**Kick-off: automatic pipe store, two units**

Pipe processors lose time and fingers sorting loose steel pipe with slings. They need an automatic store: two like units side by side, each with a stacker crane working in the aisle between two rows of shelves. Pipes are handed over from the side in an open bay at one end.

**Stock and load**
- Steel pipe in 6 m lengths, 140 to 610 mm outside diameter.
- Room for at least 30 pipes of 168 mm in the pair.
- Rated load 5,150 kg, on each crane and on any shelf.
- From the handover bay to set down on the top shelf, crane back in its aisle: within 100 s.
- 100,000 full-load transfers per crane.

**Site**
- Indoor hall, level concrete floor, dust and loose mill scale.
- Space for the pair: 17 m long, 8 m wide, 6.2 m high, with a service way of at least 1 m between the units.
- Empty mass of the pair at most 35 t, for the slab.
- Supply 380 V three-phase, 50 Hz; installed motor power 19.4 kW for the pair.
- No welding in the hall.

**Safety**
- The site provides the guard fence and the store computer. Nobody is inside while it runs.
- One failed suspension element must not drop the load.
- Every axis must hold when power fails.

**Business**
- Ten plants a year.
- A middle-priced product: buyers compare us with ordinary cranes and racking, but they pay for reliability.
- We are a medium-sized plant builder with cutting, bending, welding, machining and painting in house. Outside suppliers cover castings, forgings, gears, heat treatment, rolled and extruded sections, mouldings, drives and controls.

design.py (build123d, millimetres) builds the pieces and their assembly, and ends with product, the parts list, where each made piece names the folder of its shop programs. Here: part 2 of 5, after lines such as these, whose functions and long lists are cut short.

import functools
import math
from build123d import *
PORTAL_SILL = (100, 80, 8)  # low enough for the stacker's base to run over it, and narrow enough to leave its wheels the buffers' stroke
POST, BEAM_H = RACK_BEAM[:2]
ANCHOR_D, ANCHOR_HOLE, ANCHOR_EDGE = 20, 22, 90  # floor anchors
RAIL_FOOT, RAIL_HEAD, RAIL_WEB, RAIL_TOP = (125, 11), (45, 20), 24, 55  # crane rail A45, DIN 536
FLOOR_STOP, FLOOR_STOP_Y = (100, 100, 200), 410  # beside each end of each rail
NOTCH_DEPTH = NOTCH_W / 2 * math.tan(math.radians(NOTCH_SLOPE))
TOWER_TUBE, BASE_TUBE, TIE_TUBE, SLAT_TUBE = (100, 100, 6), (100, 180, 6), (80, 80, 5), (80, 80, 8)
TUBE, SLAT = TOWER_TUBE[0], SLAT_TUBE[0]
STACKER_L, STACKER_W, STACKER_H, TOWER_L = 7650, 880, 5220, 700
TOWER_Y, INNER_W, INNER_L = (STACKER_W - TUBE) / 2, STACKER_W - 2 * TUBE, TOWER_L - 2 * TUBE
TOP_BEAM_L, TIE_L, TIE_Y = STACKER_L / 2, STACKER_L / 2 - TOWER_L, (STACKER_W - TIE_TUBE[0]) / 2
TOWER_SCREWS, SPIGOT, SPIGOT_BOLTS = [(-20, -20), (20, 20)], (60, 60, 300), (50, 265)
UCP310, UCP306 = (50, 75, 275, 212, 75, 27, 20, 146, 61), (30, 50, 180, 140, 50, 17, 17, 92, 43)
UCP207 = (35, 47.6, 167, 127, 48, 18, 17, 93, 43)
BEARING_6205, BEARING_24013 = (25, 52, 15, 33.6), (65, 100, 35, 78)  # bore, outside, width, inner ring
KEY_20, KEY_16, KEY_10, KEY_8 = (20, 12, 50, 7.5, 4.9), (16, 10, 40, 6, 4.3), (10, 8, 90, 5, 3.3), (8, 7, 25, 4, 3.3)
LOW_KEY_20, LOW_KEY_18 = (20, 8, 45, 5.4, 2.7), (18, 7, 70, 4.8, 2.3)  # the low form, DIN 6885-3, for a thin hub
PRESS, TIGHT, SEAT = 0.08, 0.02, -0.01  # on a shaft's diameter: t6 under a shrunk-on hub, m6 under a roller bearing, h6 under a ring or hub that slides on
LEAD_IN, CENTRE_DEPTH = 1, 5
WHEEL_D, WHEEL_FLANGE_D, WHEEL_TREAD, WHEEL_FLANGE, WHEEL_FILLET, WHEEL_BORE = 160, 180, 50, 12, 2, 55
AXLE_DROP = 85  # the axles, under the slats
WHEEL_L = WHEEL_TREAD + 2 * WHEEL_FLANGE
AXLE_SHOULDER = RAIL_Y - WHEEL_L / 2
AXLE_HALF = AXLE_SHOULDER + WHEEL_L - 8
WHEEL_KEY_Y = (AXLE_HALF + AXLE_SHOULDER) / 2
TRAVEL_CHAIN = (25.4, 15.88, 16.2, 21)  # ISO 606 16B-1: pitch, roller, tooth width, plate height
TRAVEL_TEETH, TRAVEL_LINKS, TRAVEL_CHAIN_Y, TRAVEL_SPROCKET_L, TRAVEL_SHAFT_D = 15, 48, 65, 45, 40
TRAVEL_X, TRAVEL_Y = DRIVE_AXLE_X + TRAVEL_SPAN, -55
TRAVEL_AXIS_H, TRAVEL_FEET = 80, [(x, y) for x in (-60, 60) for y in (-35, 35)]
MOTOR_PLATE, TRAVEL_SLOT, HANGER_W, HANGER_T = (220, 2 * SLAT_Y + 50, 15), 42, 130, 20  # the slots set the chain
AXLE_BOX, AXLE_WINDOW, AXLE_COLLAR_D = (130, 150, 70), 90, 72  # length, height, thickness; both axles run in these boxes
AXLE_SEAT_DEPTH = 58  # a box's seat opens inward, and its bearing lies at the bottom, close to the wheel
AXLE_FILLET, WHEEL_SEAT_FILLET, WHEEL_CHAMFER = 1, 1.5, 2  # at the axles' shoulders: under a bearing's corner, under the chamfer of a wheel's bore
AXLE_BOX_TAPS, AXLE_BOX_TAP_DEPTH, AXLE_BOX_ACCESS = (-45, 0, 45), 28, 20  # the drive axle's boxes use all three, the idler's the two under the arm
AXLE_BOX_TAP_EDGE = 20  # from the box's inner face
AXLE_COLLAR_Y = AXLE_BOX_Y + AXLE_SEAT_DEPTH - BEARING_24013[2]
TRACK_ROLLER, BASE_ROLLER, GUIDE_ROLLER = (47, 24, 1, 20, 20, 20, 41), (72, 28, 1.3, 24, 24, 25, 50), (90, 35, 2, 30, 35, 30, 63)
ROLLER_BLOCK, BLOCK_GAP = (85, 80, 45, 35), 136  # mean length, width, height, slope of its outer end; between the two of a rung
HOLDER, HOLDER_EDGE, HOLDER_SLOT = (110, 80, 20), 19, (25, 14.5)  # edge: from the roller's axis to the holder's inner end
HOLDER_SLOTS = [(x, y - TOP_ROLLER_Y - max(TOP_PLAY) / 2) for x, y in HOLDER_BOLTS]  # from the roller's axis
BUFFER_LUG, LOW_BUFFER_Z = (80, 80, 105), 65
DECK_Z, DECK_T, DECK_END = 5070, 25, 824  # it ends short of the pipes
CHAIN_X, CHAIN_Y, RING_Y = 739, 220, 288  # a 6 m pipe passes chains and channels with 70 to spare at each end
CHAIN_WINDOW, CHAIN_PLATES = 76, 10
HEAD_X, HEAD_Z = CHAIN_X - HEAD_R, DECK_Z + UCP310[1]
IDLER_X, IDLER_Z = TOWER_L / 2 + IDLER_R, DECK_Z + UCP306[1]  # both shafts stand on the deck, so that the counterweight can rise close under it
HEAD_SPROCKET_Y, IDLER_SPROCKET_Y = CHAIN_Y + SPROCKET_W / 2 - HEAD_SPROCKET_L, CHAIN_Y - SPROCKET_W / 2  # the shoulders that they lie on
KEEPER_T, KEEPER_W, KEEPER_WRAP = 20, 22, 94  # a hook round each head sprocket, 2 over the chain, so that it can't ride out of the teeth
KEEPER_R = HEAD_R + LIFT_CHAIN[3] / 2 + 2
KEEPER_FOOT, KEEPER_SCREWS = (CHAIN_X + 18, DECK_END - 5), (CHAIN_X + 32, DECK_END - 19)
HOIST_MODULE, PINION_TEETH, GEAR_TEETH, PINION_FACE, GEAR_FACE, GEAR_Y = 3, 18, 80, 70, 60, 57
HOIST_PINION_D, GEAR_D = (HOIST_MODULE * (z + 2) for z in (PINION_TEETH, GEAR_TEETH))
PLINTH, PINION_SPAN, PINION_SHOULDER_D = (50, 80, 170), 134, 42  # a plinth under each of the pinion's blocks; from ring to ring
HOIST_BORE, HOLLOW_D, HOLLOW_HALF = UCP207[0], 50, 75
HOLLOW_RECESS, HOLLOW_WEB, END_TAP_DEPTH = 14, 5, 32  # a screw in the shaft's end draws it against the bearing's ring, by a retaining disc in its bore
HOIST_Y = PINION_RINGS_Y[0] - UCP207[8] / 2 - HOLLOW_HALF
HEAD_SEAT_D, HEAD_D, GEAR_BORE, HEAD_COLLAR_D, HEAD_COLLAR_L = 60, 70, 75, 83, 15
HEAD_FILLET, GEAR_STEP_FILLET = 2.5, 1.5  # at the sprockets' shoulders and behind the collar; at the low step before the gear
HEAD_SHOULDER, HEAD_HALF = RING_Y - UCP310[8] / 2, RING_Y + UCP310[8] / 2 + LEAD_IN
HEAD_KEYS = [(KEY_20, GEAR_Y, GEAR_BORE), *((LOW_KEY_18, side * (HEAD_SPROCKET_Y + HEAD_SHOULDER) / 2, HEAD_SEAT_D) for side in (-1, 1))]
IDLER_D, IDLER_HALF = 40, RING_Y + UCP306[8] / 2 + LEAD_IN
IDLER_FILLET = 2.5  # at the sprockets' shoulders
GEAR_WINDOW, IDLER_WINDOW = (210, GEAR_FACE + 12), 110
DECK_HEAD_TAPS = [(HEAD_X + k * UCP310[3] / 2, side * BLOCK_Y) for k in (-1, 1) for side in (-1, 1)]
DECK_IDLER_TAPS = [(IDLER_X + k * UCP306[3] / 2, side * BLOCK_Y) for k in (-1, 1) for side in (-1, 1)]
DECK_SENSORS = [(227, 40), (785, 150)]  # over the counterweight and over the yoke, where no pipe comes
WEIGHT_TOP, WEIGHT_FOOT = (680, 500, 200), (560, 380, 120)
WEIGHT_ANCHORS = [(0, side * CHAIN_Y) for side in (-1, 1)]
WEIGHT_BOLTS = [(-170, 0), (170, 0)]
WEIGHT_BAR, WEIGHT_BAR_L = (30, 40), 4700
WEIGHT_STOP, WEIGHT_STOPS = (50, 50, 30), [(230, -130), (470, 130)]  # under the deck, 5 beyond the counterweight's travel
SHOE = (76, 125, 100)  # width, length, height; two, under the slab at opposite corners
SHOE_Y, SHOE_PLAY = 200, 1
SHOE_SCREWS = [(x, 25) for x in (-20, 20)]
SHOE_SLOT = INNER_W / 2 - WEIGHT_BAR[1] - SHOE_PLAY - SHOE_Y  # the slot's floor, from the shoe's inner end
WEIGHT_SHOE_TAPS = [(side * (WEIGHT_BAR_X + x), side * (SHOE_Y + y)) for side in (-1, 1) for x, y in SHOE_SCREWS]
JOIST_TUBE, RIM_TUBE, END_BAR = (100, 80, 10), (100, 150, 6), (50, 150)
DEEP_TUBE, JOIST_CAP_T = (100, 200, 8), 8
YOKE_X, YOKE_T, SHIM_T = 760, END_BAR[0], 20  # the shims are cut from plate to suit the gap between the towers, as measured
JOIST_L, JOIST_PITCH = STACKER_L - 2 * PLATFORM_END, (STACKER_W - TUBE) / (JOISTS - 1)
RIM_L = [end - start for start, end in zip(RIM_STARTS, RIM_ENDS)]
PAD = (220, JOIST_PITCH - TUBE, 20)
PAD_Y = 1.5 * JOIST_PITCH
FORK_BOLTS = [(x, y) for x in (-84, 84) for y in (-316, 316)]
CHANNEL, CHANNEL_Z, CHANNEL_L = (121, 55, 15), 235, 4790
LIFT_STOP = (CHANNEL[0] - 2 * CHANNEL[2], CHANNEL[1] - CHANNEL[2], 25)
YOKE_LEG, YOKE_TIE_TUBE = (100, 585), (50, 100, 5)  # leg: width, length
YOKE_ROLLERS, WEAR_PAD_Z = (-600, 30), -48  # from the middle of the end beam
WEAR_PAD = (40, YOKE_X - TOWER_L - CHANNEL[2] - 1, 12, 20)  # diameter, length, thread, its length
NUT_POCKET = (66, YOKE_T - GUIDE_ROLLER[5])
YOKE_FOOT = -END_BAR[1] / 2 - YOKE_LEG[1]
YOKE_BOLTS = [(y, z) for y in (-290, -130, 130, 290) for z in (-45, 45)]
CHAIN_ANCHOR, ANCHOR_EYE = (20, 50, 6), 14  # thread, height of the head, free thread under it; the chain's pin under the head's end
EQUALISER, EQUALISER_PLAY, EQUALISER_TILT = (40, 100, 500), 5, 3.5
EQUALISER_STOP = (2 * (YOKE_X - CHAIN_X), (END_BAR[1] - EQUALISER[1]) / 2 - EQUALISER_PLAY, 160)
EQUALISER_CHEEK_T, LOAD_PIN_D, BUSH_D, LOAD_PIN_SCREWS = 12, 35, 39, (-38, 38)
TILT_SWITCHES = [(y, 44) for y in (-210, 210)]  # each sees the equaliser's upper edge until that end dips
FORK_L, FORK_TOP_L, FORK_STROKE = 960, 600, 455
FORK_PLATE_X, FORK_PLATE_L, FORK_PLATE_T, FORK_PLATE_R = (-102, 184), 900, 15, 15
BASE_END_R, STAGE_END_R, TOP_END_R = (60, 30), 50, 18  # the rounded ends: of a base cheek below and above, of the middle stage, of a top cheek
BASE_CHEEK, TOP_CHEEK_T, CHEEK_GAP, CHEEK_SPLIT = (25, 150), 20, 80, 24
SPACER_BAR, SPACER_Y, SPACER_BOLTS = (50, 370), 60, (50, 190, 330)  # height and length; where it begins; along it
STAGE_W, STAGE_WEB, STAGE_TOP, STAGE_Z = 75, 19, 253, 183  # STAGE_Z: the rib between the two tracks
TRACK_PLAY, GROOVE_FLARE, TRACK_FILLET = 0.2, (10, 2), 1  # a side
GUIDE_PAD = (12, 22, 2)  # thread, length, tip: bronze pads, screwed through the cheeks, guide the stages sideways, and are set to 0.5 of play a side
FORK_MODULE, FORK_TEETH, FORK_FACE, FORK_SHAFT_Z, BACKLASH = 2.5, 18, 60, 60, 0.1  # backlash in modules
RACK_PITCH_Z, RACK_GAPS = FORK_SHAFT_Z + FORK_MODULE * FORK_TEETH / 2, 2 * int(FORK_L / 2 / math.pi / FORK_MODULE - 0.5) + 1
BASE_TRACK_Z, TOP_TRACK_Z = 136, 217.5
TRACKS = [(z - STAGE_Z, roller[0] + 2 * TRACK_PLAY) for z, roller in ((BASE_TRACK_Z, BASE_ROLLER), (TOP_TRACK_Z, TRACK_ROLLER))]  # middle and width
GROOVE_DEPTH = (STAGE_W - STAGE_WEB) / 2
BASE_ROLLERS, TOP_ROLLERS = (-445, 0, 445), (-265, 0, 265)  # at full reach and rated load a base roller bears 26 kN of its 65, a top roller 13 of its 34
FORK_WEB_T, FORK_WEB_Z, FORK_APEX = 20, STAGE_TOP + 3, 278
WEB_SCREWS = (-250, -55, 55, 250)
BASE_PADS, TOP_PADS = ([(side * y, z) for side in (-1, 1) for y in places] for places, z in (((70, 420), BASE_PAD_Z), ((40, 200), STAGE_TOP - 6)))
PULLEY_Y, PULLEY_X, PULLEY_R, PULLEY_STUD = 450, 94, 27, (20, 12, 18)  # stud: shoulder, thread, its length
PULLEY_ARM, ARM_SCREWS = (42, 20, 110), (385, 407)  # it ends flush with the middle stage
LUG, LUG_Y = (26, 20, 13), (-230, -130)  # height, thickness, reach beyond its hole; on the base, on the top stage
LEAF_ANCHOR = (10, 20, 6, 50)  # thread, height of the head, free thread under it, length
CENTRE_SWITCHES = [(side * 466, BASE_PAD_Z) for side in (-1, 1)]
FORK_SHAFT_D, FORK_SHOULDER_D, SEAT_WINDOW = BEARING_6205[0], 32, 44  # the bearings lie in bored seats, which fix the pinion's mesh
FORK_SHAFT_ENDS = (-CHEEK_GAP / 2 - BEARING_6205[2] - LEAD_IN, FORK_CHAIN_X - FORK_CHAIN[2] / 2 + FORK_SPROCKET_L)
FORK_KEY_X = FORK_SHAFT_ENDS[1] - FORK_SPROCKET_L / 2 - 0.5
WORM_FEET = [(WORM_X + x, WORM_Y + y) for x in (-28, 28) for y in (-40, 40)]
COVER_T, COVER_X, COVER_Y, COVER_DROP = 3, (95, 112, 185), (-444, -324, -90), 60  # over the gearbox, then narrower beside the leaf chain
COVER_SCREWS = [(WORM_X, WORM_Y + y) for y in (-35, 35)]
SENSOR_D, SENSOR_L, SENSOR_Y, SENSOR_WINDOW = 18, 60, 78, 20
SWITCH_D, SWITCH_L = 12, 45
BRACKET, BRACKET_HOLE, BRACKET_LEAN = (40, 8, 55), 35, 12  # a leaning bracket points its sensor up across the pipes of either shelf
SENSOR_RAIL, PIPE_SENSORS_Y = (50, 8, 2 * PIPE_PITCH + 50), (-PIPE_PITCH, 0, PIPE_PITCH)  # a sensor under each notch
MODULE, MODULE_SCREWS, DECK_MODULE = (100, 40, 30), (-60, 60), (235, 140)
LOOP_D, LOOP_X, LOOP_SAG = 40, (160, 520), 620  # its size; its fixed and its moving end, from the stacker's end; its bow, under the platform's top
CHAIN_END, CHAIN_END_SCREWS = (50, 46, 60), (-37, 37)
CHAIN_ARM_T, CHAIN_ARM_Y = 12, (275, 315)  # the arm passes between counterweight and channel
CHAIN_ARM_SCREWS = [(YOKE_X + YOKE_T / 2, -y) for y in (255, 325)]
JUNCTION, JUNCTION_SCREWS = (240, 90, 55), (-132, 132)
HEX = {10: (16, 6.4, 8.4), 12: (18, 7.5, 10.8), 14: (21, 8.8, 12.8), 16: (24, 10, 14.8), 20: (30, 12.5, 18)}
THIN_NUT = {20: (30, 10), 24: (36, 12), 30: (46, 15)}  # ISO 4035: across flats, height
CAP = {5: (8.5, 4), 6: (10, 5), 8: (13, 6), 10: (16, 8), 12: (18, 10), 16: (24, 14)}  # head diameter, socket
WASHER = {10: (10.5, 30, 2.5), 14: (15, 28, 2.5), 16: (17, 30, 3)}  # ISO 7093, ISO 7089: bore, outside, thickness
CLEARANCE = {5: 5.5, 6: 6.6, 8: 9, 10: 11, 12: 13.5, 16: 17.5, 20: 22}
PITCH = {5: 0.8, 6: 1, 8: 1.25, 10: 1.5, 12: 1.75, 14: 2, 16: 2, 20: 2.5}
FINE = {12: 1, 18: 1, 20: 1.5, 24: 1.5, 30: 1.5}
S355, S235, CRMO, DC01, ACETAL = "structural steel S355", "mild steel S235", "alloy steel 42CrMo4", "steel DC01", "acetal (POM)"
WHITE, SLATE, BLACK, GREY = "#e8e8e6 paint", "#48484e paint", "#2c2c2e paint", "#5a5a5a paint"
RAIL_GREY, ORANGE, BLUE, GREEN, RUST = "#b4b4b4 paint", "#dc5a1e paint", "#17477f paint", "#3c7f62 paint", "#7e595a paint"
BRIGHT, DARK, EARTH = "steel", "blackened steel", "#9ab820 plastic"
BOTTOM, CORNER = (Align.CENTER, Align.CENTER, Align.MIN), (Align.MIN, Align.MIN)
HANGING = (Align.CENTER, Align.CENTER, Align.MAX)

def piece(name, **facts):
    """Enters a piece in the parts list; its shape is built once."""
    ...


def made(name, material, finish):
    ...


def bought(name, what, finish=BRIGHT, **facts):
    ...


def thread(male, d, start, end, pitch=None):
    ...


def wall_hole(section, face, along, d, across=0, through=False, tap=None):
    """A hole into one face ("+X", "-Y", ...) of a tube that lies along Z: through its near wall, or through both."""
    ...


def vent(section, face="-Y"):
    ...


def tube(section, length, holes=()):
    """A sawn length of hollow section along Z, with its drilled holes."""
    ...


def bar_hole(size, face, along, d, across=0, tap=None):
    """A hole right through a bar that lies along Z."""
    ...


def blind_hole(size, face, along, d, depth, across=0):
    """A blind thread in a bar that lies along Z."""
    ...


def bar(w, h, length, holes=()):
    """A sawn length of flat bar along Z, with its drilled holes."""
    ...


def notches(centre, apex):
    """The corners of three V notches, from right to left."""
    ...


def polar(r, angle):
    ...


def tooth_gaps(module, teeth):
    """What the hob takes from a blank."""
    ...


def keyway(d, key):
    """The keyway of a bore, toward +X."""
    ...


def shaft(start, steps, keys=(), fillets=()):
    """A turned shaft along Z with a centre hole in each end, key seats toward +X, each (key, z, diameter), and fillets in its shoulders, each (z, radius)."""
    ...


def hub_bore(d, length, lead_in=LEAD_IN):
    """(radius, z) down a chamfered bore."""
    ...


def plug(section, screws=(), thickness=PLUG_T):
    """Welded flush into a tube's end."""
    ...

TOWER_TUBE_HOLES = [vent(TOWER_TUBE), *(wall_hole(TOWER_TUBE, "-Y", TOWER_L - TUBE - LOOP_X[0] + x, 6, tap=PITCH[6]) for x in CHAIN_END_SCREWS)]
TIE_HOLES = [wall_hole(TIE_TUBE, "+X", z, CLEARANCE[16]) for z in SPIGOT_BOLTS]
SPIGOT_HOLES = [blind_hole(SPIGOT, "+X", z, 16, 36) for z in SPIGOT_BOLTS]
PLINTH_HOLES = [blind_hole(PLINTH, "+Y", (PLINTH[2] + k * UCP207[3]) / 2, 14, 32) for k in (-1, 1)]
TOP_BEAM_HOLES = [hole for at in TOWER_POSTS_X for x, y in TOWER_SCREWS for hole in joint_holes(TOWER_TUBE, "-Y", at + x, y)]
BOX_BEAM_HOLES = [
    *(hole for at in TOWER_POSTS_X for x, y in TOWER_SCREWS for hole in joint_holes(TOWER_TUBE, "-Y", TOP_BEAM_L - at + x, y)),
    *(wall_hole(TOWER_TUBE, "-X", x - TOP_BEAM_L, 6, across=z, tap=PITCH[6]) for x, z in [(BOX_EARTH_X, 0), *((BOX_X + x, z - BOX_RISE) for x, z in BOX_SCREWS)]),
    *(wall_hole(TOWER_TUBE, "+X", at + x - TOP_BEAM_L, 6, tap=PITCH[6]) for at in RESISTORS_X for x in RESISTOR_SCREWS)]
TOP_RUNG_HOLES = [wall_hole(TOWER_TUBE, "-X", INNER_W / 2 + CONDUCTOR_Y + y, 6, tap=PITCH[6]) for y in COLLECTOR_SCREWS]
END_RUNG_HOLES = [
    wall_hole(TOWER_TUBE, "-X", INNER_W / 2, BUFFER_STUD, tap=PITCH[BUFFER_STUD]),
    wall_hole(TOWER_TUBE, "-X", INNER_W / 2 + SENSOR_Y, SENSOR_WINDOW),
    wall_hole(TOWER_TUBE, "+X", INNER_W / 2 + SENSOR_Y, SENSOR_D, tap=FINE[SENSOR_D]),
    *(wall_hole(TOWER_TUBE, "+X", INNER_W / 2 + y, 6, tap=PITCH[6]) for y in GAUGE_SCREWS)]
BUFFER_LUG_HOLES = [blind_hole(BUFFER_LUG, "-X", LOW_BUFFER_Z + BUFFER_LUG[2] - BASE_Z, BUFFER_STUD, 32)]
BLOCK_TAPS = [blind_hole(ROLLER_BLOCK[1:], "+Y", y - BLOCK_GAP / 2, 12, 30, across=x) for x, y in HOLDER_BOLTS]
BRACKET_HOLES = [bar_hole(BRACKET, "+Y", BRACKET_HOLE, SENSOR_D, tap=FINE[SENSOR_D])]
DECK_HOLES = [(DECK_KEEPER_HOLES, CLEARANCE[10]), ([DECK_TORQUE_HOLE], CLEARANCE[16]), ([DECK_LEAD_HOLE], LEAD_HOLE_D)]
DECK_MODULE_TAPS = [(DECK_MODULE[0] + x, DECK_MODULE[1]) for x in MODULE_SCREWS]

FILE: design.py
@made("Motor plate", S355, WHITE)
def make_motor_plate():
    """The travel gearmotor stands on it."""
    with BuildPart() as p:
        with BuildSketch():
            RectangleRounded(*MOTOR_PLATE[:2], 10)
            with Locations([(x, TRAVEL_Y + y) for x, y in TRAVEL_FEET]):
                SlotOverall(TRAVEL_SLOT, CLEARANCE[16], mode=Mode.SUBTRACT)
        extrude(amount=MOTOR_PLATE[2])
    return p.part


@made("Buffer lug", S355, BLACK)
def make_buffer_lug():
    """Hangs under a lower tie."""
    return bar(*BUFFER_LUG, BUFFER_LUG_HOLES)


@made("Lower tie", S355, WHITE)
def make_lower_tie():
    return tube(TIE_TUBE, TIE_L, TIE_HOLES)


@made("Tie spigot", S355, WHITE)
def make_tie_spigot():
    """Stands out from a post, and lies inside a lower tie against its inner wall. It is welded all round, and flush where the tie lies."""
    return bar(*SPIGOT, SPIGOT_HOLES)


@made("Tower plug", S355, WHITE)
def make_tower_plug():
    return plug(TOWER_TUBE, TOWER_SCREWS)


@made("Top beam", S355, WHITE)
def make_top_beam():
    return tube(TOWER_TUBE, TOP_BEAM_L, TOP_BEAM_HOLES)


@made("Top box beam", S355, WHITE)
def make_top_box_beam():
    """The length of top beam that carries the control box, the braking resistors and the frame's earth screw."""
    return tube(TOWER_TUBE, TOP_BEAM_L, BOX_BEAM_HOLES)


@made("Top rung", S355, WHITE)
def make_top_rung():
    """Tapped for the collector."""
    return tube(TOWER_TUBE, INNER_W, TOP_RUNG_HOLES)


@made("End rung", S355, WHITE)
def make_end_rung():
    """Carries a buffer outside. The limit sensor looks through it and the distance gauge over it, so that both lie behind the buffer's seat."""
    return tube(TOWER_TUBE, INNER_W, END_RUNG_HOLES)


@made("Deck beam", S355, WHITE)
def make_deck_beam():
    """Tapped for the energy chain's fixed end."""
    return tube(TOWER_TUBE, INNER_L, TOWER_TUBE_HOLES)


@made("Roller block", S355, WHITE)
def make_roller_block():
    """Flat bar along Z with a sloping outer end, tapped from +Y for a roller holder."""
    length, w, h, slope = ROLLER_BLOCK
    with BuildPart() as p:
        add(bar(w, h, length + h, BLOCK_TAPS))
        split(bisect_by=Plane((0, 0, length), z_dir=(0, math.tan(math.radians(slope)), 1)), keep=Keep.BOTTOM)
    return p.part


@made("Roller holder", S355, WHITE)
def make_roller_holder():
    """The roller's stud lies in a reamed hole on Z; the slots run along Y."""
    length, w, t = HOLDER
    with BuildPart() as p:
        with BuildSketch():
            with Locations((0, -HOLDER_EDGE)):
                Rectangle(w, length, align=(Align.CENTER, Align.MIN))
            Circle(TRACK_ROLLER[4] / 2, mode=Mode.SUBTRACT)
            with Locations(HOLDER_SLOTS):
                SlotOverall(*HOLDER_SLOT, rotation=90, mode=Mode.SUBTRACT)
        extrude(amount=t)
    return p.part


@made("Guide channel", S355, BLACK)
def make_guide_channel():
    w, depth, wall = CHANNEL
    with BuildPart() as p:
        with BuildSketch():
            Rectangle(w, depth, align=(Align.CENTER, Align.MIN))
            with Locations((0, wall)):
                Rectangle(w - 2 * wall, depth, align=(Align.CENTER, Align.MIN), mode=Mode.SUBTRACT)
        extrude(amount=CHANNEL_L)
    return p.part


@made("Lift stop", S355, BLACK)
def make_lift_stop():
    return bar(LIFT_STOP[1], LIFT_STOP[2], LIFT_STOP[0])


@made("Weight guide", S355, RAIL_GREY)
def make_weight_guide():
    return bar(*WEIGHT_BAR, WEIGHT_BAR_L)


@made("Weight stop", S355, WHITE)
def make_weight_stop():
    return bar(*WEIGHT_STOP)


@made("Sensor bracket", S355, WHITE)
def make_sensor_bracket():
    return bar(*BRACKET, BRACKET_HOLES)


@made("Hoist deck", S355, WHITE)
def make_hoist_deck():
    """X from the tower's outer end. It lies one way up in the outer tower and the other way up in the inner one; its windows pass the chains and the gear wheel."""
    with BuildPart() as p:
        with BuildSketch():
            with Locations((TUBE, -INNER_W / 2)):
                Rectangle(DECK_END - TUBE, INNER_W, align=CORNER)
            with Locations((HEAD_X, GEAR_Y)):
                RectangleRounded(*GEAR_WINDOW, 10, mode=Mode.SUBTRACT)
            for x, length in ((CHAIN_X - 4, 40), (IDLER_X - 15, IDLER_WINDOW)):
                with Locations((x, -CHAIN_Y), (x, CHAIN_Y)):
                    RectangleRounded(length, CHAIN_WINDOW, 6, mode=Mode.SUBTRACT)
            for places, d in ((DECK_HEAD_TAPS, 16), (DECK_IDLER_TAPS, 14), (DECK_SENSORS, SENSOR_D), (DECK_MODULE_TAPS, 6), *DECK_HOLES):
                with Locations(places):
                    Circle(d / 2, mode=Mode.SUBTRACT)
        extrude(amount=DECK_T)
    return p.part


@made("Pinion plinth", S355, WHITE)
def make_pinion_plinth():
    return bar(*PLINTH, PLINTH_HOLES)


KEEPER_TAPS = [{"at": [x - HEAD_X, DECK_Z - HEAD_Z, KEEPER_T / 2], "along": [0, 1, 0], "d": 10, "depth": 26} for x in KEEPER_SCREWS]


@made("Chain keeper", S355, WHITE)
def make_chain_keeper():
    """Drawn about the head shaft, with its foot on the deck."""
    (heel, toe), foot, outer = (x - HEAD_X for x in KEEPER_FOOT), DECK_Z - HEAD_Z, KEEPER_R + KEEPER_W
    back, tip = math.radians(15), math.radians(KEEPER_WRAP)
    with BuildPart() as p:
        with BuildSketch():
            with BuildLine():
                Polyline((KEEPER_R, 0), (heel, foot), (toe, foot), (toe, foot + 35), polar(outer, back))
                ThreePointArc([polar(outer, angle) for angle in (back, tip / 2, tip)])
                Line(polar(outer, tip), polar(KEEPER_R, tip))
                ThreePointArc([polar(KEEPER_R, angle) for angle in (tip, tip / 2, 0)])
            make_face()
        extrude(amount=KEEPER_T)
        for hole in KEEPER_TAPS:
            with Locations(Plane(hole["at"], z_dir=hole["along"])):
                Cylinder(hole["d"] / 2, hole["depth"], align=BOTTOM, mode=Mode.SUBTRACT)
    return p.part


# ---------------------------------------------------------------- wheelsets and hoists
IDLER_AXLE_STEPS, DRIVE_AXLE_STEPS = (
    [(WHEEL_BORE + PRESS, -AXLE_SHOULDER), (BEARING_24013[0] + TIGHT, -AXLE_COLLAR_Y), (collar, AXLE_COLLAR_Y), (BEARING_24013[0] + TIGHT, AXLE_SHOULDER),
     (WHEEL_BORE + PRESS, AXLE_HALF)] for collar in (AXLE_COLLAR_D, AXLE_COLLAR_D + SEAT))
AXLE_FILLETS = [(side * z, radius) for z, radius in ((AXLE_SHOULDER, WHEEL_SEAT_FILLET), (AXLE_COLLAR_Y, AXLE_FILLET)) for side in (-1, 1)]
AXLE_KEYS = [(KEY_16, side * WHEEL_KEY_Y, WHEEL_BORE) for side in (-1, 1)]
DRIVE_AXLE_KEYS = [*AXLE_KEYS, (LOW_KEY_20, TRAVEL_CHAIN_Y + (TRAVEL_SPROCKET_L - TRAVEL_CHAIN[2]) / 2, AXLE_COLLAR_D)]
HEAD_COLLAR_Y = GEAR_Y + GEAR_FACE / 2
HEAD_STEPS = [
    (UCP310[0] + SEAT, -HEAD_SHOULDER), (HEAD_SEAT_D + SEAT, -HEAD_SPROCKET_Y), (HEAD_D, HEAD_COLLAR_Y - GEAR_FACE), (GEAR_BORE + PRESS, HEAD_COLLAR_Y),
    (HEAD_COLLAR_D, HEAD_COLLAR_Y + HEAD_COLLAR_L), (HEAD_D, HEAD_SPROCKET_Y), (HEAD_SEAT_D + SEAT, HEAD_SHOULDER), (UCP310[0] + SEAT, HEAD_HALF)]
HEAD_FILLETS = [(HEAD_COLLAR_Y - GEAR_FACE, GEAR_STEP_FILLET), *((z, HEAD_FILLET) for z in (-HEAD_SPROCKET_Y, HEAD_COLLAR_Y + HEAD_COLLAR_L, HEAD_SPROCKET_Y))]
HOLLOW_START, PINION_SHOULDER = HOIST_Y - HOLLOW_HALF - GEAR_Y, (PINION_SPAN - UCP207[8]) / 2  # from the middle of the teeth
PINION_START = HOLLOW_START + HOLLOW_RECESS + HOLLOW_WEB + 1
PINION_STEPS = [
    (HOIST_BORE + SEAT, -PINION_SHOULDER), (PINION_SHOULDER_D, -PINION_FACE / 2), (HOIST_PINION_D, PINION_FACE / 2), (PINION_SHOULDER_D, PINION_SHOULDER),
    (HOIST_BORE + SEAT, PINION_SHOULDER + UCP207[8] + LEAD_IN)]
PINION_KEYS = [(KEY_10, (PINION_START + HOLLOW_START) / 2 + HOLLOW_HALF, HOIST_BORE)]
AXLE_BOX_HOLES = [{"at": [x, AXLE_DROP, AXLE_BOX_TAP_EDGE], "along": [0, -1, 0], "d": 12, "depth": AXLE_BOX_TAP_DEPTH} for x in AXLE_BOX_TAPS]
IDLER_STEPS = [(UCP306[0] + SEAT, -IDLER_SPROCKET_Y), (IDLER_D, IDLER_SPROCKET_Y), (UCP306[0] + SEAT, IDLER_HALF)]
IDLER_FILLETS = [(side * IDLER_SPROCKET_Y, IDLER_FILLET) for side in (-1, 1)]


@made("Idler axle", CRMO, BRIGHT)
def make_idler_axle():
    return shaft(-AXLE_HALF, IDLER_AXLE_STEPS, AXLE_KEYS, AXLE_FILLETS)


@made("Axle box", S355, WHITE)
def make_axle_box():
    """Bright bar, drawn about the axle with its inner face on Z = 0 and its top toward +Y."""
    length, h, t = AXLE_BOX
    with BuildPart() as p:
        with BuildSketch():
            with Locations((0, AXLE_DROP)):
                Rectangle(length, h, align=(Align.CENTER, Align.MAX))
            Circle(AXLE_WINDOW / 2, mode=Mode.SUBTRACT)
        extrude(amount=t)
        Cylinder(BEARING_24013[1] / 2, AXLE_SEAT_DEPTH, align=BOTTOM, mode=Mode.SUBTRACT)
        for hole in AXLE_BOX_HOLES:
            with Locations(Plane(hole["at"], z_dir=hole["along"])):
                Cylinder(hole["d"] / 2, hole["depth"], align=BOTTOM, mode=Mode.SUBTRACT)
    return p.part

@made("Drive axle", CRMO, BRIGHT)
def make_drive_axle():
    """Its sprocket passes over a bearing's seat, and sits on the collar."""
    return shaft(-AXLE_HALF, DRIVE_AXLE_STEPS, DRIVE_AXLE_KEYS, AXLE_FILLETS)


@made("Travel wheel", CRMO, DARK)
def make_travel_wheel():
    """Double-flanged, and alike on both sides; one face bears on the axle's shoulder."""
    tread, flange = WHEEL_D / 2, WHEEL_FLANGE_D / 2
    inner, outer = WHEEL_FLANGE, WHEEL_L - WHEEL_FLANGE
    with BuildPart() as p:
        with BuildSketch(Plane.XZ) as section:
            Polygon((flange - LEAD_IN, 0), (flange, LEAD_IN), (flange, inner), (tread, inner), (tread, outer), (flange, outer),
                    (flange, WHEEL_L - LEAD_IN), (flange - LEAD_IN, WHEEL_L), *hub_bore(WHEEL_BORE, WHEEL_L, WHEEL_CHAMFER), align=None)
            fillet([v for v in section.vertices() if abs(v.X - tread) < 0.1], WHEEL_FILLET)
        revolve(axis=Axis.Z)
        extrude(keyway(WHEEL_BORE, KEY_16), amount=WHEEL_L, mode=Mode.SUBTRACT)
    return p.part


@made("Head shaft", CRMO, BRIGHT)
def make_head_shaft():
    return shaft(-HEAD_HALF, HEAD_STEPS, HEAD_KEYS, HEAD_FILLETS)


@made("Hoist gear", CRMO, DARK)
def make_hoist_gear():
    """Shrunk and keyed on the head shaft, against its collar."""
    rim = GEAR_D / 2
    with BuildPart() as p:
        with BuildSketch(Plane.XZ):
            Polygon((rim - LEAD_IN, 0), (rim, LEAD_IN), (rim, GEAR_FACE - LEAD_IN), (rim - LEAD_IN, GEAR_FACE), *hub_bore(GEAR_BORE, GEAR_FACE), align=None)
        revolve(axis=Axis.Z)
        extrude(tooth_gaps(HOIST_MODULE, GEAR_TEETH), amount=GEAR_FACE, mode=Mode.SUBTRACT)
        extrude(keyway(GEAR_BORE, KEY_20), amount=GEAR_FACE, mode=Mode.SUBTRACT)
    return p.part


@made("Hoist pinion", CRMO, BRIGHT)
def make_hoist_pinion():
    """Pinion and shaft in one; the gearmotor rides on its long end."""
    with BuildPart() as p:
        add(shaft(PINION_START, PINION_STEPS, PINION_KEYS))
        extrude(tooth_gaps(HOIST_MODULE, PINION_TEETH), amount=PINION_FACE / 2, both=True, mode=Mode.SUBTRACT)
        with Locations((0, 0, PINION_START)):
            Cylinder(12 / 2, END_TAP_DEPTH, align=BOTTOM, mode=Mode.SUBTRACT)
    return p.part


@made("Idler shaft", CRMO, BRIGHT)
def make_idler_shaft():
    return shaft(-IDLER_HALF, IDLER_STEPS, fillets=IDLER_FILLETS)


# ---------------------------------------------------------------- counterweights
WEIGHT_TAP_DEPTH, SHOE_TAP_DEPTH, WEIGHT_CORNER = 45, 30, 8


@made("Weight slab", S235, GREY)
def make_weight_slab():
    """Flame-cut; tapped from above for the chain anchors, and from below for the foot and the shoes."""
    length, w, h = WEIGHT_TOP
    with BuildPart() as p:
        with BuildSketch():
            RectangleRounded(length, w, WEIGHT_CORNER)
        extrude(amount=h)
        with Locations([(*at, h) for at in WEIGHT_ANCHORS]):
            Cylinder(CHAIN_ANCHOR[0] / 2, WEIGHT_TAP_DEPTH, align=HANGING, mode=Mode.SUBTRACT)
        with Locations(WEIGHT_BOLTS):
            Cylinder(20 / 2, WEIGHT_TAP_DEPTH, align=BOTTOM, mode=Mode.SUBTRACT)
        with Locations(WEIGHT_SHOE_TAPS):
            Cylinder(10 / 2, SHOE_TAP_DEPTH, align=BOTTOM, mode=Mode.SUBTRACT)
    return p.part


@made("Weight foot", S235, GREY)
def make_weight_foot():
    """The lower step."""
    length, w, h = WEIGHT_FOOT
    with BuildPart() as p:
        with BuildSketch():
            RectangleRounded(length, w, WEIGHT_CORNER)
            with Locations(WEIGHT_BOLTS):
                Circle(CLEARANCE[20] / 2, mode=Mode.SUBTRACT)
        extrude(amount=h)
    return p.part


@made("Guide shoe", ACETAL, "dark grey plastic")
def make_guide_shoe():
    w, length, h = SHOE
    slot = WEIGHT_BAR[0] + 2 * SHOE_PLAY
    with BuildPart() as p:
        with BuildSketch():
            Rectangle(w, length, align=(Align.CENTER, Align.MIN))
            with Locations(SHOE_SCREWS):
                Circle(CLEARANCE[10] / 2, mode=Mode.SUBTRACT)
        extrude(amount=h)
        with Locations((0, SHOE_SLOT, 0)):
            Box(slot, length, h, align=(Align.CENTER, Align.MIN, Align.MIN), mode=Mode.SUBTRACT)
    return p.part


# ---------------------------------------------------------------- platform
DEEP_JOIST_HOLES = [vent(DEEP_TUBE), *(wall_hole(DEEP_TUBE, "+Y", JOIST_L / 2 + x, 6, tap=PITCH[6]) for x in JUNCTION_SCREWS)]
CROSS_HOLES = [vent(RIM_TUBE, "+X")]
SENSOR_RAIL_HOLES = [bar_hole(SENSOR_RAIL, "+Y", SENSOR_RAIL[2] / 2 + y, SENSOR_D, tap=FINE[SENSOR_D]) for y in PIPE_SENSORS_Y]
END_BEAM_HOLES = [
    *(bar_hole(END_BAR, "+X", STACKER_W / 2 + y, CLEARANCE[20], across=z) for y, z in YOKE_BOLTS),
    *(blind_hole(END_BAR, "+Y", STACKER_W / 2 + y, 6, 18) for y in MODULE_SCREWS)]
YOKE_HEAD_HOLES = [  # its +X faces the channels
    *(bar_hole(END_BAR, "+X", STACKER_W / 2 + y, 20, across=z, tap=PITCH[20]) for y, z in YOKE_BOLTS),
    *(bar_hole(END_BAR, "+X", STACKER_W / 2 + y, SWITCH_D, across=z, tap=FINE[SWITCH_D]) for y, z in TILT_SWITCHES),
    *(blind_hole(END_BAR, "+X", STACKER_W / 2 + y, WEAR_PAD[2], 32, across=WEAR_PAD_Z) for y in (-TOWER_Y, TOWER_Y)),
    *(blind_hole(END_BAR, "-X", STACKER_W / 2 + y, 6, 18) for y in LOAD_PIN_SCREWS),
    *(blind_hole(END_BAR, "+Y", STACKER_W / 2 + y, 10, 40) for _, y in CHAIN_ARM_SCREWS)]
YOKE_HEAD_SEATS = [(YOKE_ROLLERS[1], STACKER_W / 2 + y) for y in (-TOWER_Y, TOWER_Y)]  # across and along the bar
YOKE_LEG_BAR, YOKE_LEG_SEATS = (YOKE_T, YOKE_LEG[0]), [(0, YOKE_ROLLERS[0] - YOKE_FOOT)]
EQUALISER_HOLES = [bar_hole(EQUALISER, "+Y", EQUALISER[2] / 2 + y, CLEARANCE[CHAIN_ANCHOR[0]]) for y in (-CHAIN_Y, CHAIN_Y)]
EQUALISER_CHEEK = (EQUALISER_CHEEK_T, 140, EQUALISER_STOP[2])
CHAIN_ARM_TAPS = [(LOOP_X[1] + x, -TOWER_Y) for x in CHAIN_END_SCREWS]
YOKE_TIE_HOLES = [vent(YOKE_TIE_TUBE)]
PAD_HOLES = [(x, y - PAD_Y) for x, y in FORK_BOLTS if y > 0]


@made("Platform joist", S355, WHITE)
def make_platform_joist():
    """Lies under a rim."""
    return tube(JOIST_TUBE, JOIST_L)


@made("Deep joist", S355, WHITE)
def make_deep_joist():
    """Runs unbroken from end beam to end beam."""
    return tube(DEEP_TUBE, JOIST_L, DEEP_JOIST_HOLES)


@made("Joist cap", S355, WHITE)
def make_joist_cap():
    """Closes a deep joist, and keeps its walls square under the end beam."""
    return plug(DEEP_TUBE, thickness=JOIST_CAP_T)


@made("Outer rim", S355, WHITE)
def make_outer_rim():
    return tube(RIM_TUBE, RIM_L[0])


@made("Middle rim", S355, WHITE)
def make_middle_rim():
    return tube(RIM_TUBE, RIM_L[1])


@made("Inner rim", S355, WHITE)
def make_inner_rim():
    return tube(RIM_TUBE, RIM_L[2])


@made("Platform cross tube", S355, WHITE)
def make_platform_cross_tube():
    return tube(RIM_TUBE, INNER_W, CROSS_HOLES)


@made("Sensor rail", S355, WHITE)
def make_sensor_rail():
    """Stands out from a cross tube, so that the plugs of the pipe sensors hang free under it."""
    return bar(*SENSOR_RAIL, SENSOR_RAIL_HOLES)


@made("Platform end beam", S355, WHITE)
def make_platform_end_beam():
    """Solid, and bolted to a yoke."""
    return bar(*END_BAR, STACKER_W, END_BEAM_HOLES)


@made("Fork pad", S355, WHITE)
def make_fork_pad():
    with BuildPart() as p:
        with BuildSketch():
            Rectangle(*PAD[:2])
            with Locations(PAD_HOLES):
                Circle(CLEARANCE[12] / 2, mode=Mode.SUBTRACT)
        extrude(amount=PAD[2])
    return p.part


def yoke_bar(size, length, seats, holes=()):
    """A bar of a yoke, with a bored seat for each guide roller and a pocket for its nut."""
    with BuildPart() as p:
        add(bar(*size, length, holes))
        with Locations([Plane((-YOKE_T / 2, *seat), z_dir=(-1, 0, 0)) for seat in seats]):
            CounterBoreHole(GUIDE_ROLLER[4] / 2, NUT_POCKET[0] / 2, NUT_POCKET[1], YOKE_T)
    return p.part


@made("Yoke head", S355, WHITE)
def make_yoke_head():
    """Hangs on the load pin, and carries the upper guide rollers and the wear pads."""
    with BuildPart() as p:
        add(yoke_bar(END_BAR, STACKER_W, YOKE_HEAD_SEATS, YOKE_HEAD_HOLES))
        with Locations((0, 0, STACKER_W / 2)):
            Cylinder(LOAD_PIN_D / 2, YOKE_T, rotation=(0, 90, 0), mode=Mode.SUBTRACT)
    return p.part


@made("Yoke leg", S355, WHITE)
def make_yoke_leg():
    """Carries a lower guide roller, and bears 115 MPa. Its top is butt-welded right through; the weld's bevels are left out"""
    return yoke_bar(YOKE_LEG_BAR, YOKE_LEG[1], YOKE_LEG_SEATS)


@piece("Outer yoke leg", folder="yoke_leg", material=S355, finish=BLACK)
def make_outer_yoke_leg():
    """The same leg at the outer end, dark like the channel that it runs along. The rated load at full reach needs it there too"""
    return yoke_bar(YOKE_LEG_BAR, YOKE_LEG[1], YOKE_LEG_SEATS)


@made("Yoke shim", S355, WHITE)
def make_yoke_shim():
    """Slides up between yoke and end beam; its notches pass the load pin's flange and the tilt switches' leads."""
    with BuildPart() as p:
        with BuildSketch():
            Rectangle(INNER_W, END_BAR[1])
            with Locations(YOKE_BOLTS):
                Circle(CLEARANCE[20] / 2, mode=Mode.SUBTRACT)
            for y, z, w in ((0, -35, 120), *((y, z - 20, 40) for y, z in TILT_SWITCHES)):
                with Locations((y, z)):
                    RectangleRounded(w, END_BAR[1], 10, align=(Align.CENTER, Align.MIN), mode=Mode.SUBTRACT)
        extrude(amount=SHIM_T)
    return p.part


def pin_bar(size, d, holes=()):
    """A bar with a bore across its middle."""
    with BuildPart() as p:
        add(bar(*size, holes))
        with Locations((0, 0, size[2] / 2)):
            Cylinder(d / 2, size[0], rotation=(0, 90, 0), mode=Mode.SUBTRACT)
    return p.part


@made("Equaliser", S355, WHITE)
def make_equaliser():
    return pin_bar(EQUALISER, BUSH_D, EQUALISER_HOLES)


@made("Equaliser stop", S355, WHITE)
def make_equaliser_stop():
    """One over the equaliser and one under it; they carry the cheek."""
    return bar(*EQUALISER_STOP)


@made("Equaliser cheek", S355, WHITE)
def make_equaliser_cheek():
    """Holds the load pin's far end, and is bored in line with the yoke head."""
    return pin_bar(EQUALISER_CHEEK, LOAD_PIN_D)


@made("Leaning bracket", S355, BLACK)
def make_leaning_bracket():
    """Its foot is sawn on a slant."""
    with BuildPart() as p:
        with Locations((0, 0, -BRACKET[1])):
            Box(*BRACKET[:2], BRACKET[2] + BRACKET[1], align=BOTTOM)
        split(bisect_by=Plane((0, 0, 0), z_dir=(0, math.tan(math.radians(BRACKET_LEAN)), 1)), keep=Keep.TOP)
        with Locations((0, 0, BRACKET_HOLE)):
            Cylinder(SENSOR_D / 2, BRACKET[1], rotation=(90, 0, 0), mode=Mode.SUBTRACT)
    return p.part


@made("Chain arm", S355, WHITE)
def make_chain_arm():
    """Lies on the inner yoke, and reaches round the post to the energy chain's moving end. X from the stacker's end."""
    (near, far), root, tip, outer = CHAIN_ARM_Y, YOKE_X + YOKE_T, LOOP_X[1] - 50, TOWER_Y + 25
    with BuildPart() as p:
        with BuildSketch():
            Polygon(*[(x, -y) for x, y in ((root, 240), (root, INNER_W / 2), (YOKE_X, INNER_W / 2), (YOKE_X, far), (tip + 100, far), (tip + 100, outer),
                                           (tip, outer), (tip, near), (YOKE_X, near), (YOKE_X, 240))][::-1], align=None)
            for places, d in ((CHAIN_ARM_SCREWS, CLEARANCE[10]), (CHAIN_ARM_TAPS, 6)):
                with Locations(places):
                    Circle(d / 2, mode=Mode.SUBTRACT)
        extrude(amount=CHAIN_ARM_T)
    return p.part


@made("Yoke tie", S355, WHITE)
def make_yoke_tie():
    """Joins the feet of the inner yoke's legs."""
    return tube(YOKE_TIE_TUBE, INNER_W, YOKE_TIE_HOLES)


# ---------------------------------------------------------------- forks
BASE_CHEEK_ROLLERS, TOP_CHEEK_ROLLERS = [(y, BASE_TRACK_Z) for y in BASE_ROLLERS], [(y, TOP_TRACK_Z) for y in TOP_ROLLERS]
BASE_CHEEK_BOLTS = [(side * (SPACER_Y + along), FORK_PLATE_T + SPACER_BAR[0] / 2) for side in (-1, 1) for along in SPACER_BOLTS]
TOP_CHEEK_SCREWS = [(y, FORK_WEB_Z + FORK_WEB_T / 2) for y in WEB_SCREWS]
SPACER_HOLES = [bar_hole((CHEEK_GAP, SPACER_BAR[0]), "+X", along, 16, tap=PITCH[16]) for along in SPACER_BOLTS]
WEB_HOLES = [blind_hole((CHEEK_GAP, FORK_WEB_T), face, FORK_TOP_L / 2 + y, 10, 30) for face in ("-X", "+X") for y in WEB_SCREWS]
ARM_Y, ARM_TAP_DEPTH = FORK_L / 2 - PULLEY_ARM[2], 28
PULLEY_ARM_HOLES = [
    *(bar_hole(PULLEY_ARM, "+X", y - ARM_Y, CLEARANCE[10]) for y in ARM_SCREWS),
    blind_hole(PULLEY_ARM, "-X", PULLEY_Y - ARM_Y, PULLEY_STUD[1], PULLEY_STUD[2] + 10)]
BASE_LUG_REACH, TOP_LUG_REACH = (PULLEY_X - CHEEK_GAP / 2 - t for t in (BASE_CHEEK[0], TOP_CHEEK_T))  # from the cheek to the chain
COUNTERSINK_D = 18  # ISO 10642 M8
FORK_PINION_D = FORK_MODULE * (FORK_TEETH + 2)
FORK_SHAFT_STEPS = [
    (FORK_SHAFT_D + SEAT, -CHEEK_GAP / 2), (FORK_SHOULDER_D, -FORK_FACE / 2), (FORK_PINION_D, FORK_FACE / 2), (FORK_SHOULDER_D, CHEEK_GAP / 2), (FORK_SHAFT_D + SEAT, FORK_SHAFT_ENDS[1])]
FORK_SHAFT_KEYS = [(KEY_8, FORK_KEY_X, FORK_SHAFT_D)]
COVER_RADIUS = COVER_T


@made("Fork plate", S355, WHITE)
def make_fork_plate():
    with BuildPart() as p:
        with BuildSketch():
            with Locations((sum(FORK_PLATE_X) / 2, 0)):
                RectangleRounded(FORK_PLATE_X[1] - FORK_PLATE_X[0], FORK_PLATE_L, FORK_PLATE_R)
            with Locations(FORK_BOLTS):
                Circle(12 / 2, mode=Mode.SUBTRACT)
        extrude(amount=FORK_PLATE_T)
        with Locations([Plane((x, y, 0), z_dir=(0, 0, -1)) for x, y in WORM_FEET]):
            CounterSinkHole(CLEARANCE[8] / 2, COUNTERSINK_D / 2, counter_sink_angle=90)
    return p.part


@made("Cheek spacer", S355, WHITE)
def make_cheek_spacer():
    """Bright bar, welded to the fork plate across its ends only."""
    return bar(CHEEK_GAP, *SPACER_BAR, SPACER_HOLES)


@made("Base cheek", S355, WHITE)
def make_base_cheek():
    """Its inner face lies on Z = 0. The bearing's seat and the rollers' holes are finished in one set-up."""
    t, h = BASE_CHEEK
    with BuildPart() as p:
        with BuildSketch() as outline:
            with Locations((0, FORK_PLATE_T)):
                Rectangle(FORK_L, h, align=(Align.CENTER, Align.MIN))
            for edge, r in zip((0, -1), BASE_END_R):
                fillet(outline.vertices().group_by(Axis.Y)[edge], r)
            for places, d in (([(0, FORK_SHAFT_Z)], SEAT_WINDOW), (BASE_CHEEK_ROLLERS, BASE_ROLLER[4]), (BASE_CHEEK_BOLTS, CLEARANCE[16]), (CENTRE_SWITCHES, SWITCH_D), (BASE_PADS, GUIDE_PAD[0])):
                with Locations(places):
                    Circle(d / 2, mode=Mode.SUBTRACT)
        extrude(amount=t)
        with Locations((0, FORK_SHAFT_Z)):
            Cylinder(BEARING_6205[1] / 2, BEARING_6205[2], align=BOTTOM, mode=Mode.SUBTRACT)
    return p.part


@made("Top cheek", S355, WHITE)
def make_top_cheek():
    """The step in its lower edge is the hard stop that meets a pulley arm at the end of the stroke."""
    step, low, high = STAGE_Z - 4, STAGE_Z + CHEEK_SPLIT / 2, FORK_APEX + NOTCH_DEPTH
    stop = ARM_Y - FORK_STROKE
    with BuildPart() as p:
        with BuildSketch() as outline:
            Polygon((-FORK_TOP_L / 2, step), (stop, step), (stop, low), (FORK_TOP_L / 2, low), (FORK_TOP_L / 2, high), *notches(0, FORK_APEX), (-FORK_TOP_L / 2, high), align=None)
            fillet([v for v in outline.vertices() if abs(v.X) > FORK_TOP_L / 2 - 1], TOP_END_R)
            for places, d in ((TOP_CHEEK_ROLLERS, TRACK_ROLLER[4]), (TOP_CHEEK_SCREWS, CLEARANCE[10]), (TOP_PADS, GUIDE_PAD[0])):
                with Locations(places):
                    Circle(d / 2, mode=Mode.SUBTRACT)
        extrude(amount=TOP_CHEEK_T)
    return p.part


@made("Top web", S355, WHITE)
def make_top_web():
    """Bright bar."""
    return bar(CHEEK_GAP, FORK_WEB_T, FORK_TOP_L, WEB_HOLES)


def lug_holes(reach):
    return [bar_hole(LUG, "+Y", reach, CLEARANCE[LEAF_ANCHOR[0]])]


def chain_lug(reach):
    """Stands on a cheek at Z = 0; the anchor's hole runs along Y."""
    return bar(*LUG[:2], reach + LUG[2], lug_holes(reach))


@made("Chain lug", S355, WHITE)
def make_chain_lug():
    return chain_lug(BASE_LUG_REACH)


@made("Top chain lug", S355, WHITE)
def make_top_chain_lug():
    return chain_lug(TOP_LUG_REACH)


@made("Pulley arm", S355, WHITE)
def make_pulley_arm():
    """Screwed to the middle stage's rib, it carries a chain pulley clear of the rollers' nuts."""
    return bar(*PULLEY_ARM, PULLEY_ARM_HOLES)


@made("Middle stage", CRMO, WHITE)
def make_middle_stage():
    """A bar along X with two hardened and ground roller tracks in each side and a rack cut in its underside, all masked from the paint; Z from the rib between the tracks."""
    pitch, slope = math.pi * FORK_MODULE, math.tan(math.radians(20))
    line = RACK_PITCH_Z - STAGE_Z
    tip, root, half = line - FORK_MODULE, line + 1.25 * FORK_MODULE, (pitch + BACKLASH * FORK_MODULE) / 4
    run, flare = GROOVE_FLARE
    with BuildPart() as p:
        with Locations((0, 0, tip)):
            Box(FORK_L, STAGE_W, STAGE_TOP - STAGE_Z - tip, align=BOTTOM)
        with BuildSketch(Plane.XZ):
            with GridLocations(pitch, 0, RACK_GAPS, 1):
                Polygon(*[(side * (half + (line - z) * slope), z) for side, z in ((-1, tip), (1, tip), (1, root), (-1, root))], align=None)
        extrude(amount=STAGE_W, both=True, mode=Mode.SUBTRACT)
        for side in (-1, 1):
            face = Plane((0, side * STAGE_W / 2, 0), x_dir=(-side, 0, 0), z_dir=(0, side, 0))
            with BuildSketch(face):
                for z, w in TRACKS:
                    edge = [(-FORK_L / 2, -w / 2 - flare), (run - FORK_L / 2, -w / 2), (FORK_L / 2 - run, -w / 2), (FORK_L / 2, -w / 2 - flare)]
                    with Locations((0, z)):
                        Polygon(*edge, *[(-x, -y) for x, y in edge], align=None)
            extrude(amount=-GROOVE_DEPTH, mode=Mode.SUBTRACT)
            fillet([e for e in p.edges() if abs(e.center().Y - side * STAGE_WEB / 2) < 0.1 and abs(e.center().X) < FORK_L / 2 - 1], TRACK_FILLET)
            with Locations([face * Pos(y, 0) for y in ARM_SCREWS]):
                Cylinder(10 / 2, ARM_TAP_DEPTH, align=HANGING, mode=Mode.SUBTRACT)
                Cylinder((10 - PITCH[10]) / 2, STAGE_W, align=HANGING, mode=Mode.SUBTRACT)
        with BuildSketch(Plane.XZ) as noses:
            with Locations((0, STAGE_TOP - STAGE_Z)):
                Rectangle(FORK_L, 4 * STAGE_TOP, align=(Align.CENTER, Align.MAX))
            fillet(noses.vertices().group_by(Axis.Y)[-1], STAGE_END_R)
        extrude(amount=STAGE_W, both=True, mode=Mode.INTERSECT)
    return p.part


@made("Fork pinion", CRMO, BRIGHT)
def make_fork_pinion():
    """Pinion and shaft in one."""
    with BuildPart() as p:
        add(shaft(FORK_SHAFT_ENDS[0], FORK_SHAFT_STEPS, FORK_SHAFT_KEYS))
        extrude(tooth_gaps(FORK_MODULE, FORK_TEETH), amount=FORK_FACE / 2, both=True, mode=Mode.SUBTRACT)
    return p.part


@made("Drive cover", DC01, WHITE)
def make_drive_cover():
    """Lies on the worm gearbox, keeps scale off the servo motor and has a flange down its outer side."""
    (x0, x1, x2), (y0, y1, y2) = COVER_X, COVER_Y
    bend = x2 - COVER_RADIUS - COVER_T
    with BuildPart() as p:
        with BuildSketch():
            Polygon((x0, y0), (bend, y0), (bend, y2), (x1, y2), (x1, y1 + x1 - x0), (x0, y1), align=None)
            with Locations(COVER_SCREWS):
                Circle(CLEARANCE[8] / 2, mode=Mode.SUBTRACT)
        extrude(amount=COVER_T)
        with BuildSketch(Plane.XZ.offset(-y2)):
            with Locations((bend, -COVER_RADIUS)):
                Circle(COVER_RADIUS + COVER_T)
                Circle(COVER_RADIUS, mode=Mode.SUBTRACT)
                Rectangle(COVER_DROP, COVER_DROP, align=CORNER, mode=Mode.INTERSECT)
            with Locations((x2 - COVER_T, COVER_T - COVER_DROP)):
                Rectangle(COVER_T, COVER_DROP - COVER_T - COVER_RADIUS, align=CORNER)
        extrude(amount=y2 - y0)
    return p.part


# ---------------------------------------------------------------- bought: fasteners and keys
def hex_bolt(d, length):
    flats, head, _ = HEX[d]
    with BuildPart() as p:
        with BuildSketch():
            RegularPolygon(flats / 2, 6, major_radius=False)
        extrude(amount=head)
        Cylinder(d / 2, length, align=HANGING)
    return p.part


def hex_nut(d, thin=False):
    flats, height = THIN_NUT[d] if thin else HEX[d][::2]
    with BuildPart() as p:
        with BuildSketch():
            RegularPolygon(flats / 2, 6, major_radius=False)
            Circle(d / 2, mode=Mode.SUBTRACT)
        extrude(amount=height)
    return p.part


def washer(bore, outside, thickness):
    with BuildPart() as p:
        with BuildSketch():
            Circle(outside / 2)
            Circle(bore / 2, mode=Mode.SUBTRACT)
        extrude(amount=thickness)
    return p.part


def cap_screw(d, length):
    head, socket = CAP[d]
    with BuildPart() as p:
        Cylinder(head / 2, d, align=BOTTOM)
        Cylinder(d / 2, length, align=HANGING)
        with BuildSketch(Plane.XY.offset(d)):
            RegularPolygon(socket / 2, 6, major_radius=False)
        extrude(amount=-0.55 * d, mode=Mode.SUBTRACT)
    return p.part


def parallel_key(key):
    """Lies along Z, with its underside on X = 0."""
    with BuildPart() as p:
        with BuildSketch(Plane.YZ):
            SlotOverall(key[2], key[0], rotation=90)
        extrude(amount=key[1])
    return p.part


def floor_anchor(grip):
    """Hexagon-headed concrete screw through a part of that height."""
    return hex_bolt(ANCHOR_D, grip)  # the 120 that lie in the concrete are left out


@bought("Sill anchor", "concrete screw 20, hexagon head, for a fixture of 180", "zinc steel", material="steel", grams=520)
def make_sill_anchor():
    return floor_anchor(BEAM_H)


@bought("Portal anchor", "concrete screw 20, hexagon head, for a fixture of 80", "zinc steel", material="steel", grams=275)
def make_portal_anchor():
    return floor_anchor(PORTAL_SILL[1])


@bought("Stop anchor", "concrete screw 20, hexagon head, for a fixture of 100", "zinc steel", material="steel", grams=325)
def make_stop_anchor():
    return floor_anchor(FLOOR_STOP[1])


@bought("Rail anchor", "concrete screw 20, hexagon head, for a fixture of 11", "zinc steel", material="steel", grams=105)
def make_rail_anchor():
    return floor_anchor(RAIL_FOOT[1])


@piece("Bolt M20x150", bought="ISO4017 M20x150")
def make_bolt_m20x150():
    return hex_bolt(20, 150)


@piece("Bolt M20x100", bought="ISO4017 M20x100")
def make_bolt_m20x100():
    return hex_bolt(20, 100)


@piece("Bolt M16x50", bought="ISO4017 M16x50")
def make_bolt_m16x50():
    return hex_bolt(16, 50)


@piece("Bolt M16x30", bought="ISO4017 M16x30")
def make_bolt_m16x30():
    return hex_bolt(16, 30)


@piece("Bolt M14x40", bought="ISO4017 M14x40")
def make_bolt_m14x40():
    return hex_bolt(14, 40)

@bought("Flange bolt", "serrated flange bolt DIN 6921 M12 x 40", "zinc steel", material="steel", grams=55, threads=[thread(True, 12, (0, 0, 0), (0, 0, -40))])
def make_flange_bolt():
    with BuildPart() as p:
        Cylinder(26.6 / 2, 2, align=BOTTOM)
        with BuildSketch():
            RegularPolygon(16 / 2, 6, major_radius=False)
        extrude(amount=11.5)
        Cylinder(12 / 2, 40, align=HANGING)
    return p.part


@piece("Washer 16", bought="ISO7089 M16")
def make_washer_16():
    return washer(*WASHER[16])


@piece("Washer 14", bought="ISO7089 M14")
def make_washer_14():
    return washer(*WASHER[14])


@bought("Washer 10", "large washer ISO 7093, 10.5 x 30 x 2.5", "zinc steel", material="steel", grams=12)
def make_washer_10():
    return washer(*WASHER[10])


@piece("Nut M20", bought="ISO4032 M20")
def make_nut_m20():
    return hex_nut(20)


@piece("Nut M10", bought="ISO4032 M10")
def make_nut_m10():
    return hex_nut(10)


@piece("Thin nut M20", bought="ISO4035 M20x1.5")
def make_thin_nut_m20():
    return hex_nut(20, thin=True)


@piece("Thin nut M24", bought="ISO4035 M24x1.5")
def make_thin_nut_m24():
    return hex_nut(24, thin=True)


@bought("Thin nut M30", "thin nut ISO 8675 M30 x 1.5", "zinc steel", material="steel", grams=130, threads=[thread(False, 30, (0, 0, 0), (0, 0, THIN_NUT[30][1]), FINE[30])])
def make_thin_nut_m30():
    return hex_nut(30, thin=True)


@piece("Screw M16x30", bought="ISO4762 M16x30")
def make_screw_m16x30():
    return cap_screw(16, 30)


@piece("Screw M12x35", bought="ISO4762 M12x35")
def make_screw_m12x35():
    return cap_screw(12, 35)


@piece("Screw M12x25", bought="ISO4762 M12x25")
def make_screw_m12x25():
    return cap_screw(12, 25)


@piece("Axle box screw, thread lock", bought="ISO4762 M12x25")
def make_axle_box_screw():
    return cap_screw(12, 25)


@piece("Axle arm screw, thread lock", bought="ISO4762 M12x80")
def make_axle_arm_screw():
    return cap_screw(12, 80)


@piece("Screw M10x120", bought="ISO4762 M10x120")
def make_screw_m10x120():
    return cap_screw(10, 120)


@piece("Screw M10x60", bought="ISO4762 M10x60")
def make_screw_m10x60():
    return cap_screw(10, 60)


@piece("Screw M10x40", bought="ISO4762 M10x40")
def make_screw_m10x40():
    return cap_screw(10, 40)


@piece("Screw M8x12", bought="ISO4762 M8x12")
def make_screw_m8x12():
    return cap_screw(8, 12)


@piece("Screw M6x20", bought="ISO4762 M6x20")
def make_screw_m6x20():
    return cap_screw(6, 20)


@piece("Screw M6x10", bought="ISO4762 M6x10")
def make_screw_m6x10():
    return cap_screw(6, 10)


@piece("Screw M5x12", bought="ISO4762 M5x12")
def make_screw_m5x12():
    return cap_screw(5, 12)


@piece("Countersunk screw M8x30", bought="ISO10642 M8x30")
def make_countersunk_screw():
    with BuildPart() as p:
        Cylinder(8 / 2, 30, align=HANGING)
        Cone(8 / 2, 17.9 / 2, (17.9 - 8) / 2, align=HANGING)
        with BuildSketch():
            RegularPolygon(5 / 2, 6, major_radius=False)
        extrude(amount=-3, mode=Mode.SUBTRACT)
    return p.part


def set_screw(d):
    with BuildPart() as p:
        Cylinder(d / 2, d, align=HANGING)
        with BuildSketch():
            RegularPolygon(d / 4, 6, major_radius=False)
        extrude(amount=-0.4 * d, mode=Mode.SUBTRACT)
    return p.part


@piece("Set screw M10", bought="ISO4026 M10x10")
def make_set_screw_m10():
    return set_screw(10)


@piece("Set screw M6", bought="ISO4026 M6x6")
def make_set_screw_m6():
    return set_screw(6)


@bought("Key 20", "parallel key DIN 6885 A 20 x 12 x 50", material="steel C45", grams=86)
def make_key_20():
    return parallel_key(KEY_20)


@bought("Low key 18", "parallel key DIN 6885-3 A 18 x 7 x 70", material="steel C45", grams=65)
def make_low_key_18():
    return parallel_key(LOW_KEY_18)


@bought("Key 10", "parallel key DIN 6885 A 10 x 8 x 90", material="steel C45", grams=55)
def make_key_10():
    return parallel_key(KEY_10)


@bought("Low key 20", "parallel key DIN 6885-3 A 20 x 8 x 45", material="steel C45", grams=51)
def make_low_key_20():
    return parallel_key(LOW_KEY_20)


@bought("Key 16", "parallel key DIN 6885 A 16 x 10 x 40", material="steel C45", grams=46)
def make_key_16():
    return parallel_key(KEY_16)


@bought("Key 8", "parallel key DIN 6885 A 8 x 7 x 25", material="steel C45", grams=10)
def make_key_8():
    return parallel_key(KEY_8)


# ---------------------------------------------------------------- bought: bearings, rollers and chain parts
RING = 1.25  # an insert bearing's inner ring, in bores
WORM_SHAFT_D, WORM_KEY = 20, (6, 6, 20, 3.5, 2.8)
IDLER_SPROCKET_L = RING_Y - UCP306[8] / 2 - IDLER_SPROCKET_Y

# Set screws: thread, bore, outside diameter, place along the axis. One of each pair is drawn, with a coarse thread
HEAD_LOCK, IDLER_LOCK, PINION_LOCK = (
    (d, unit[0], RING * unit[0], unit[-1] / 2 - d / 2 - 1.5) for d, unit in ((10, UCP310), (6, UCP306), (6, UCP207)))
HEAD_SPROCKET_LOCK, IDLER_SPROCKET_LOCK = (10, HEAD_SEAT_D, 80, 61), (10, UCP306[0], 60, 59)
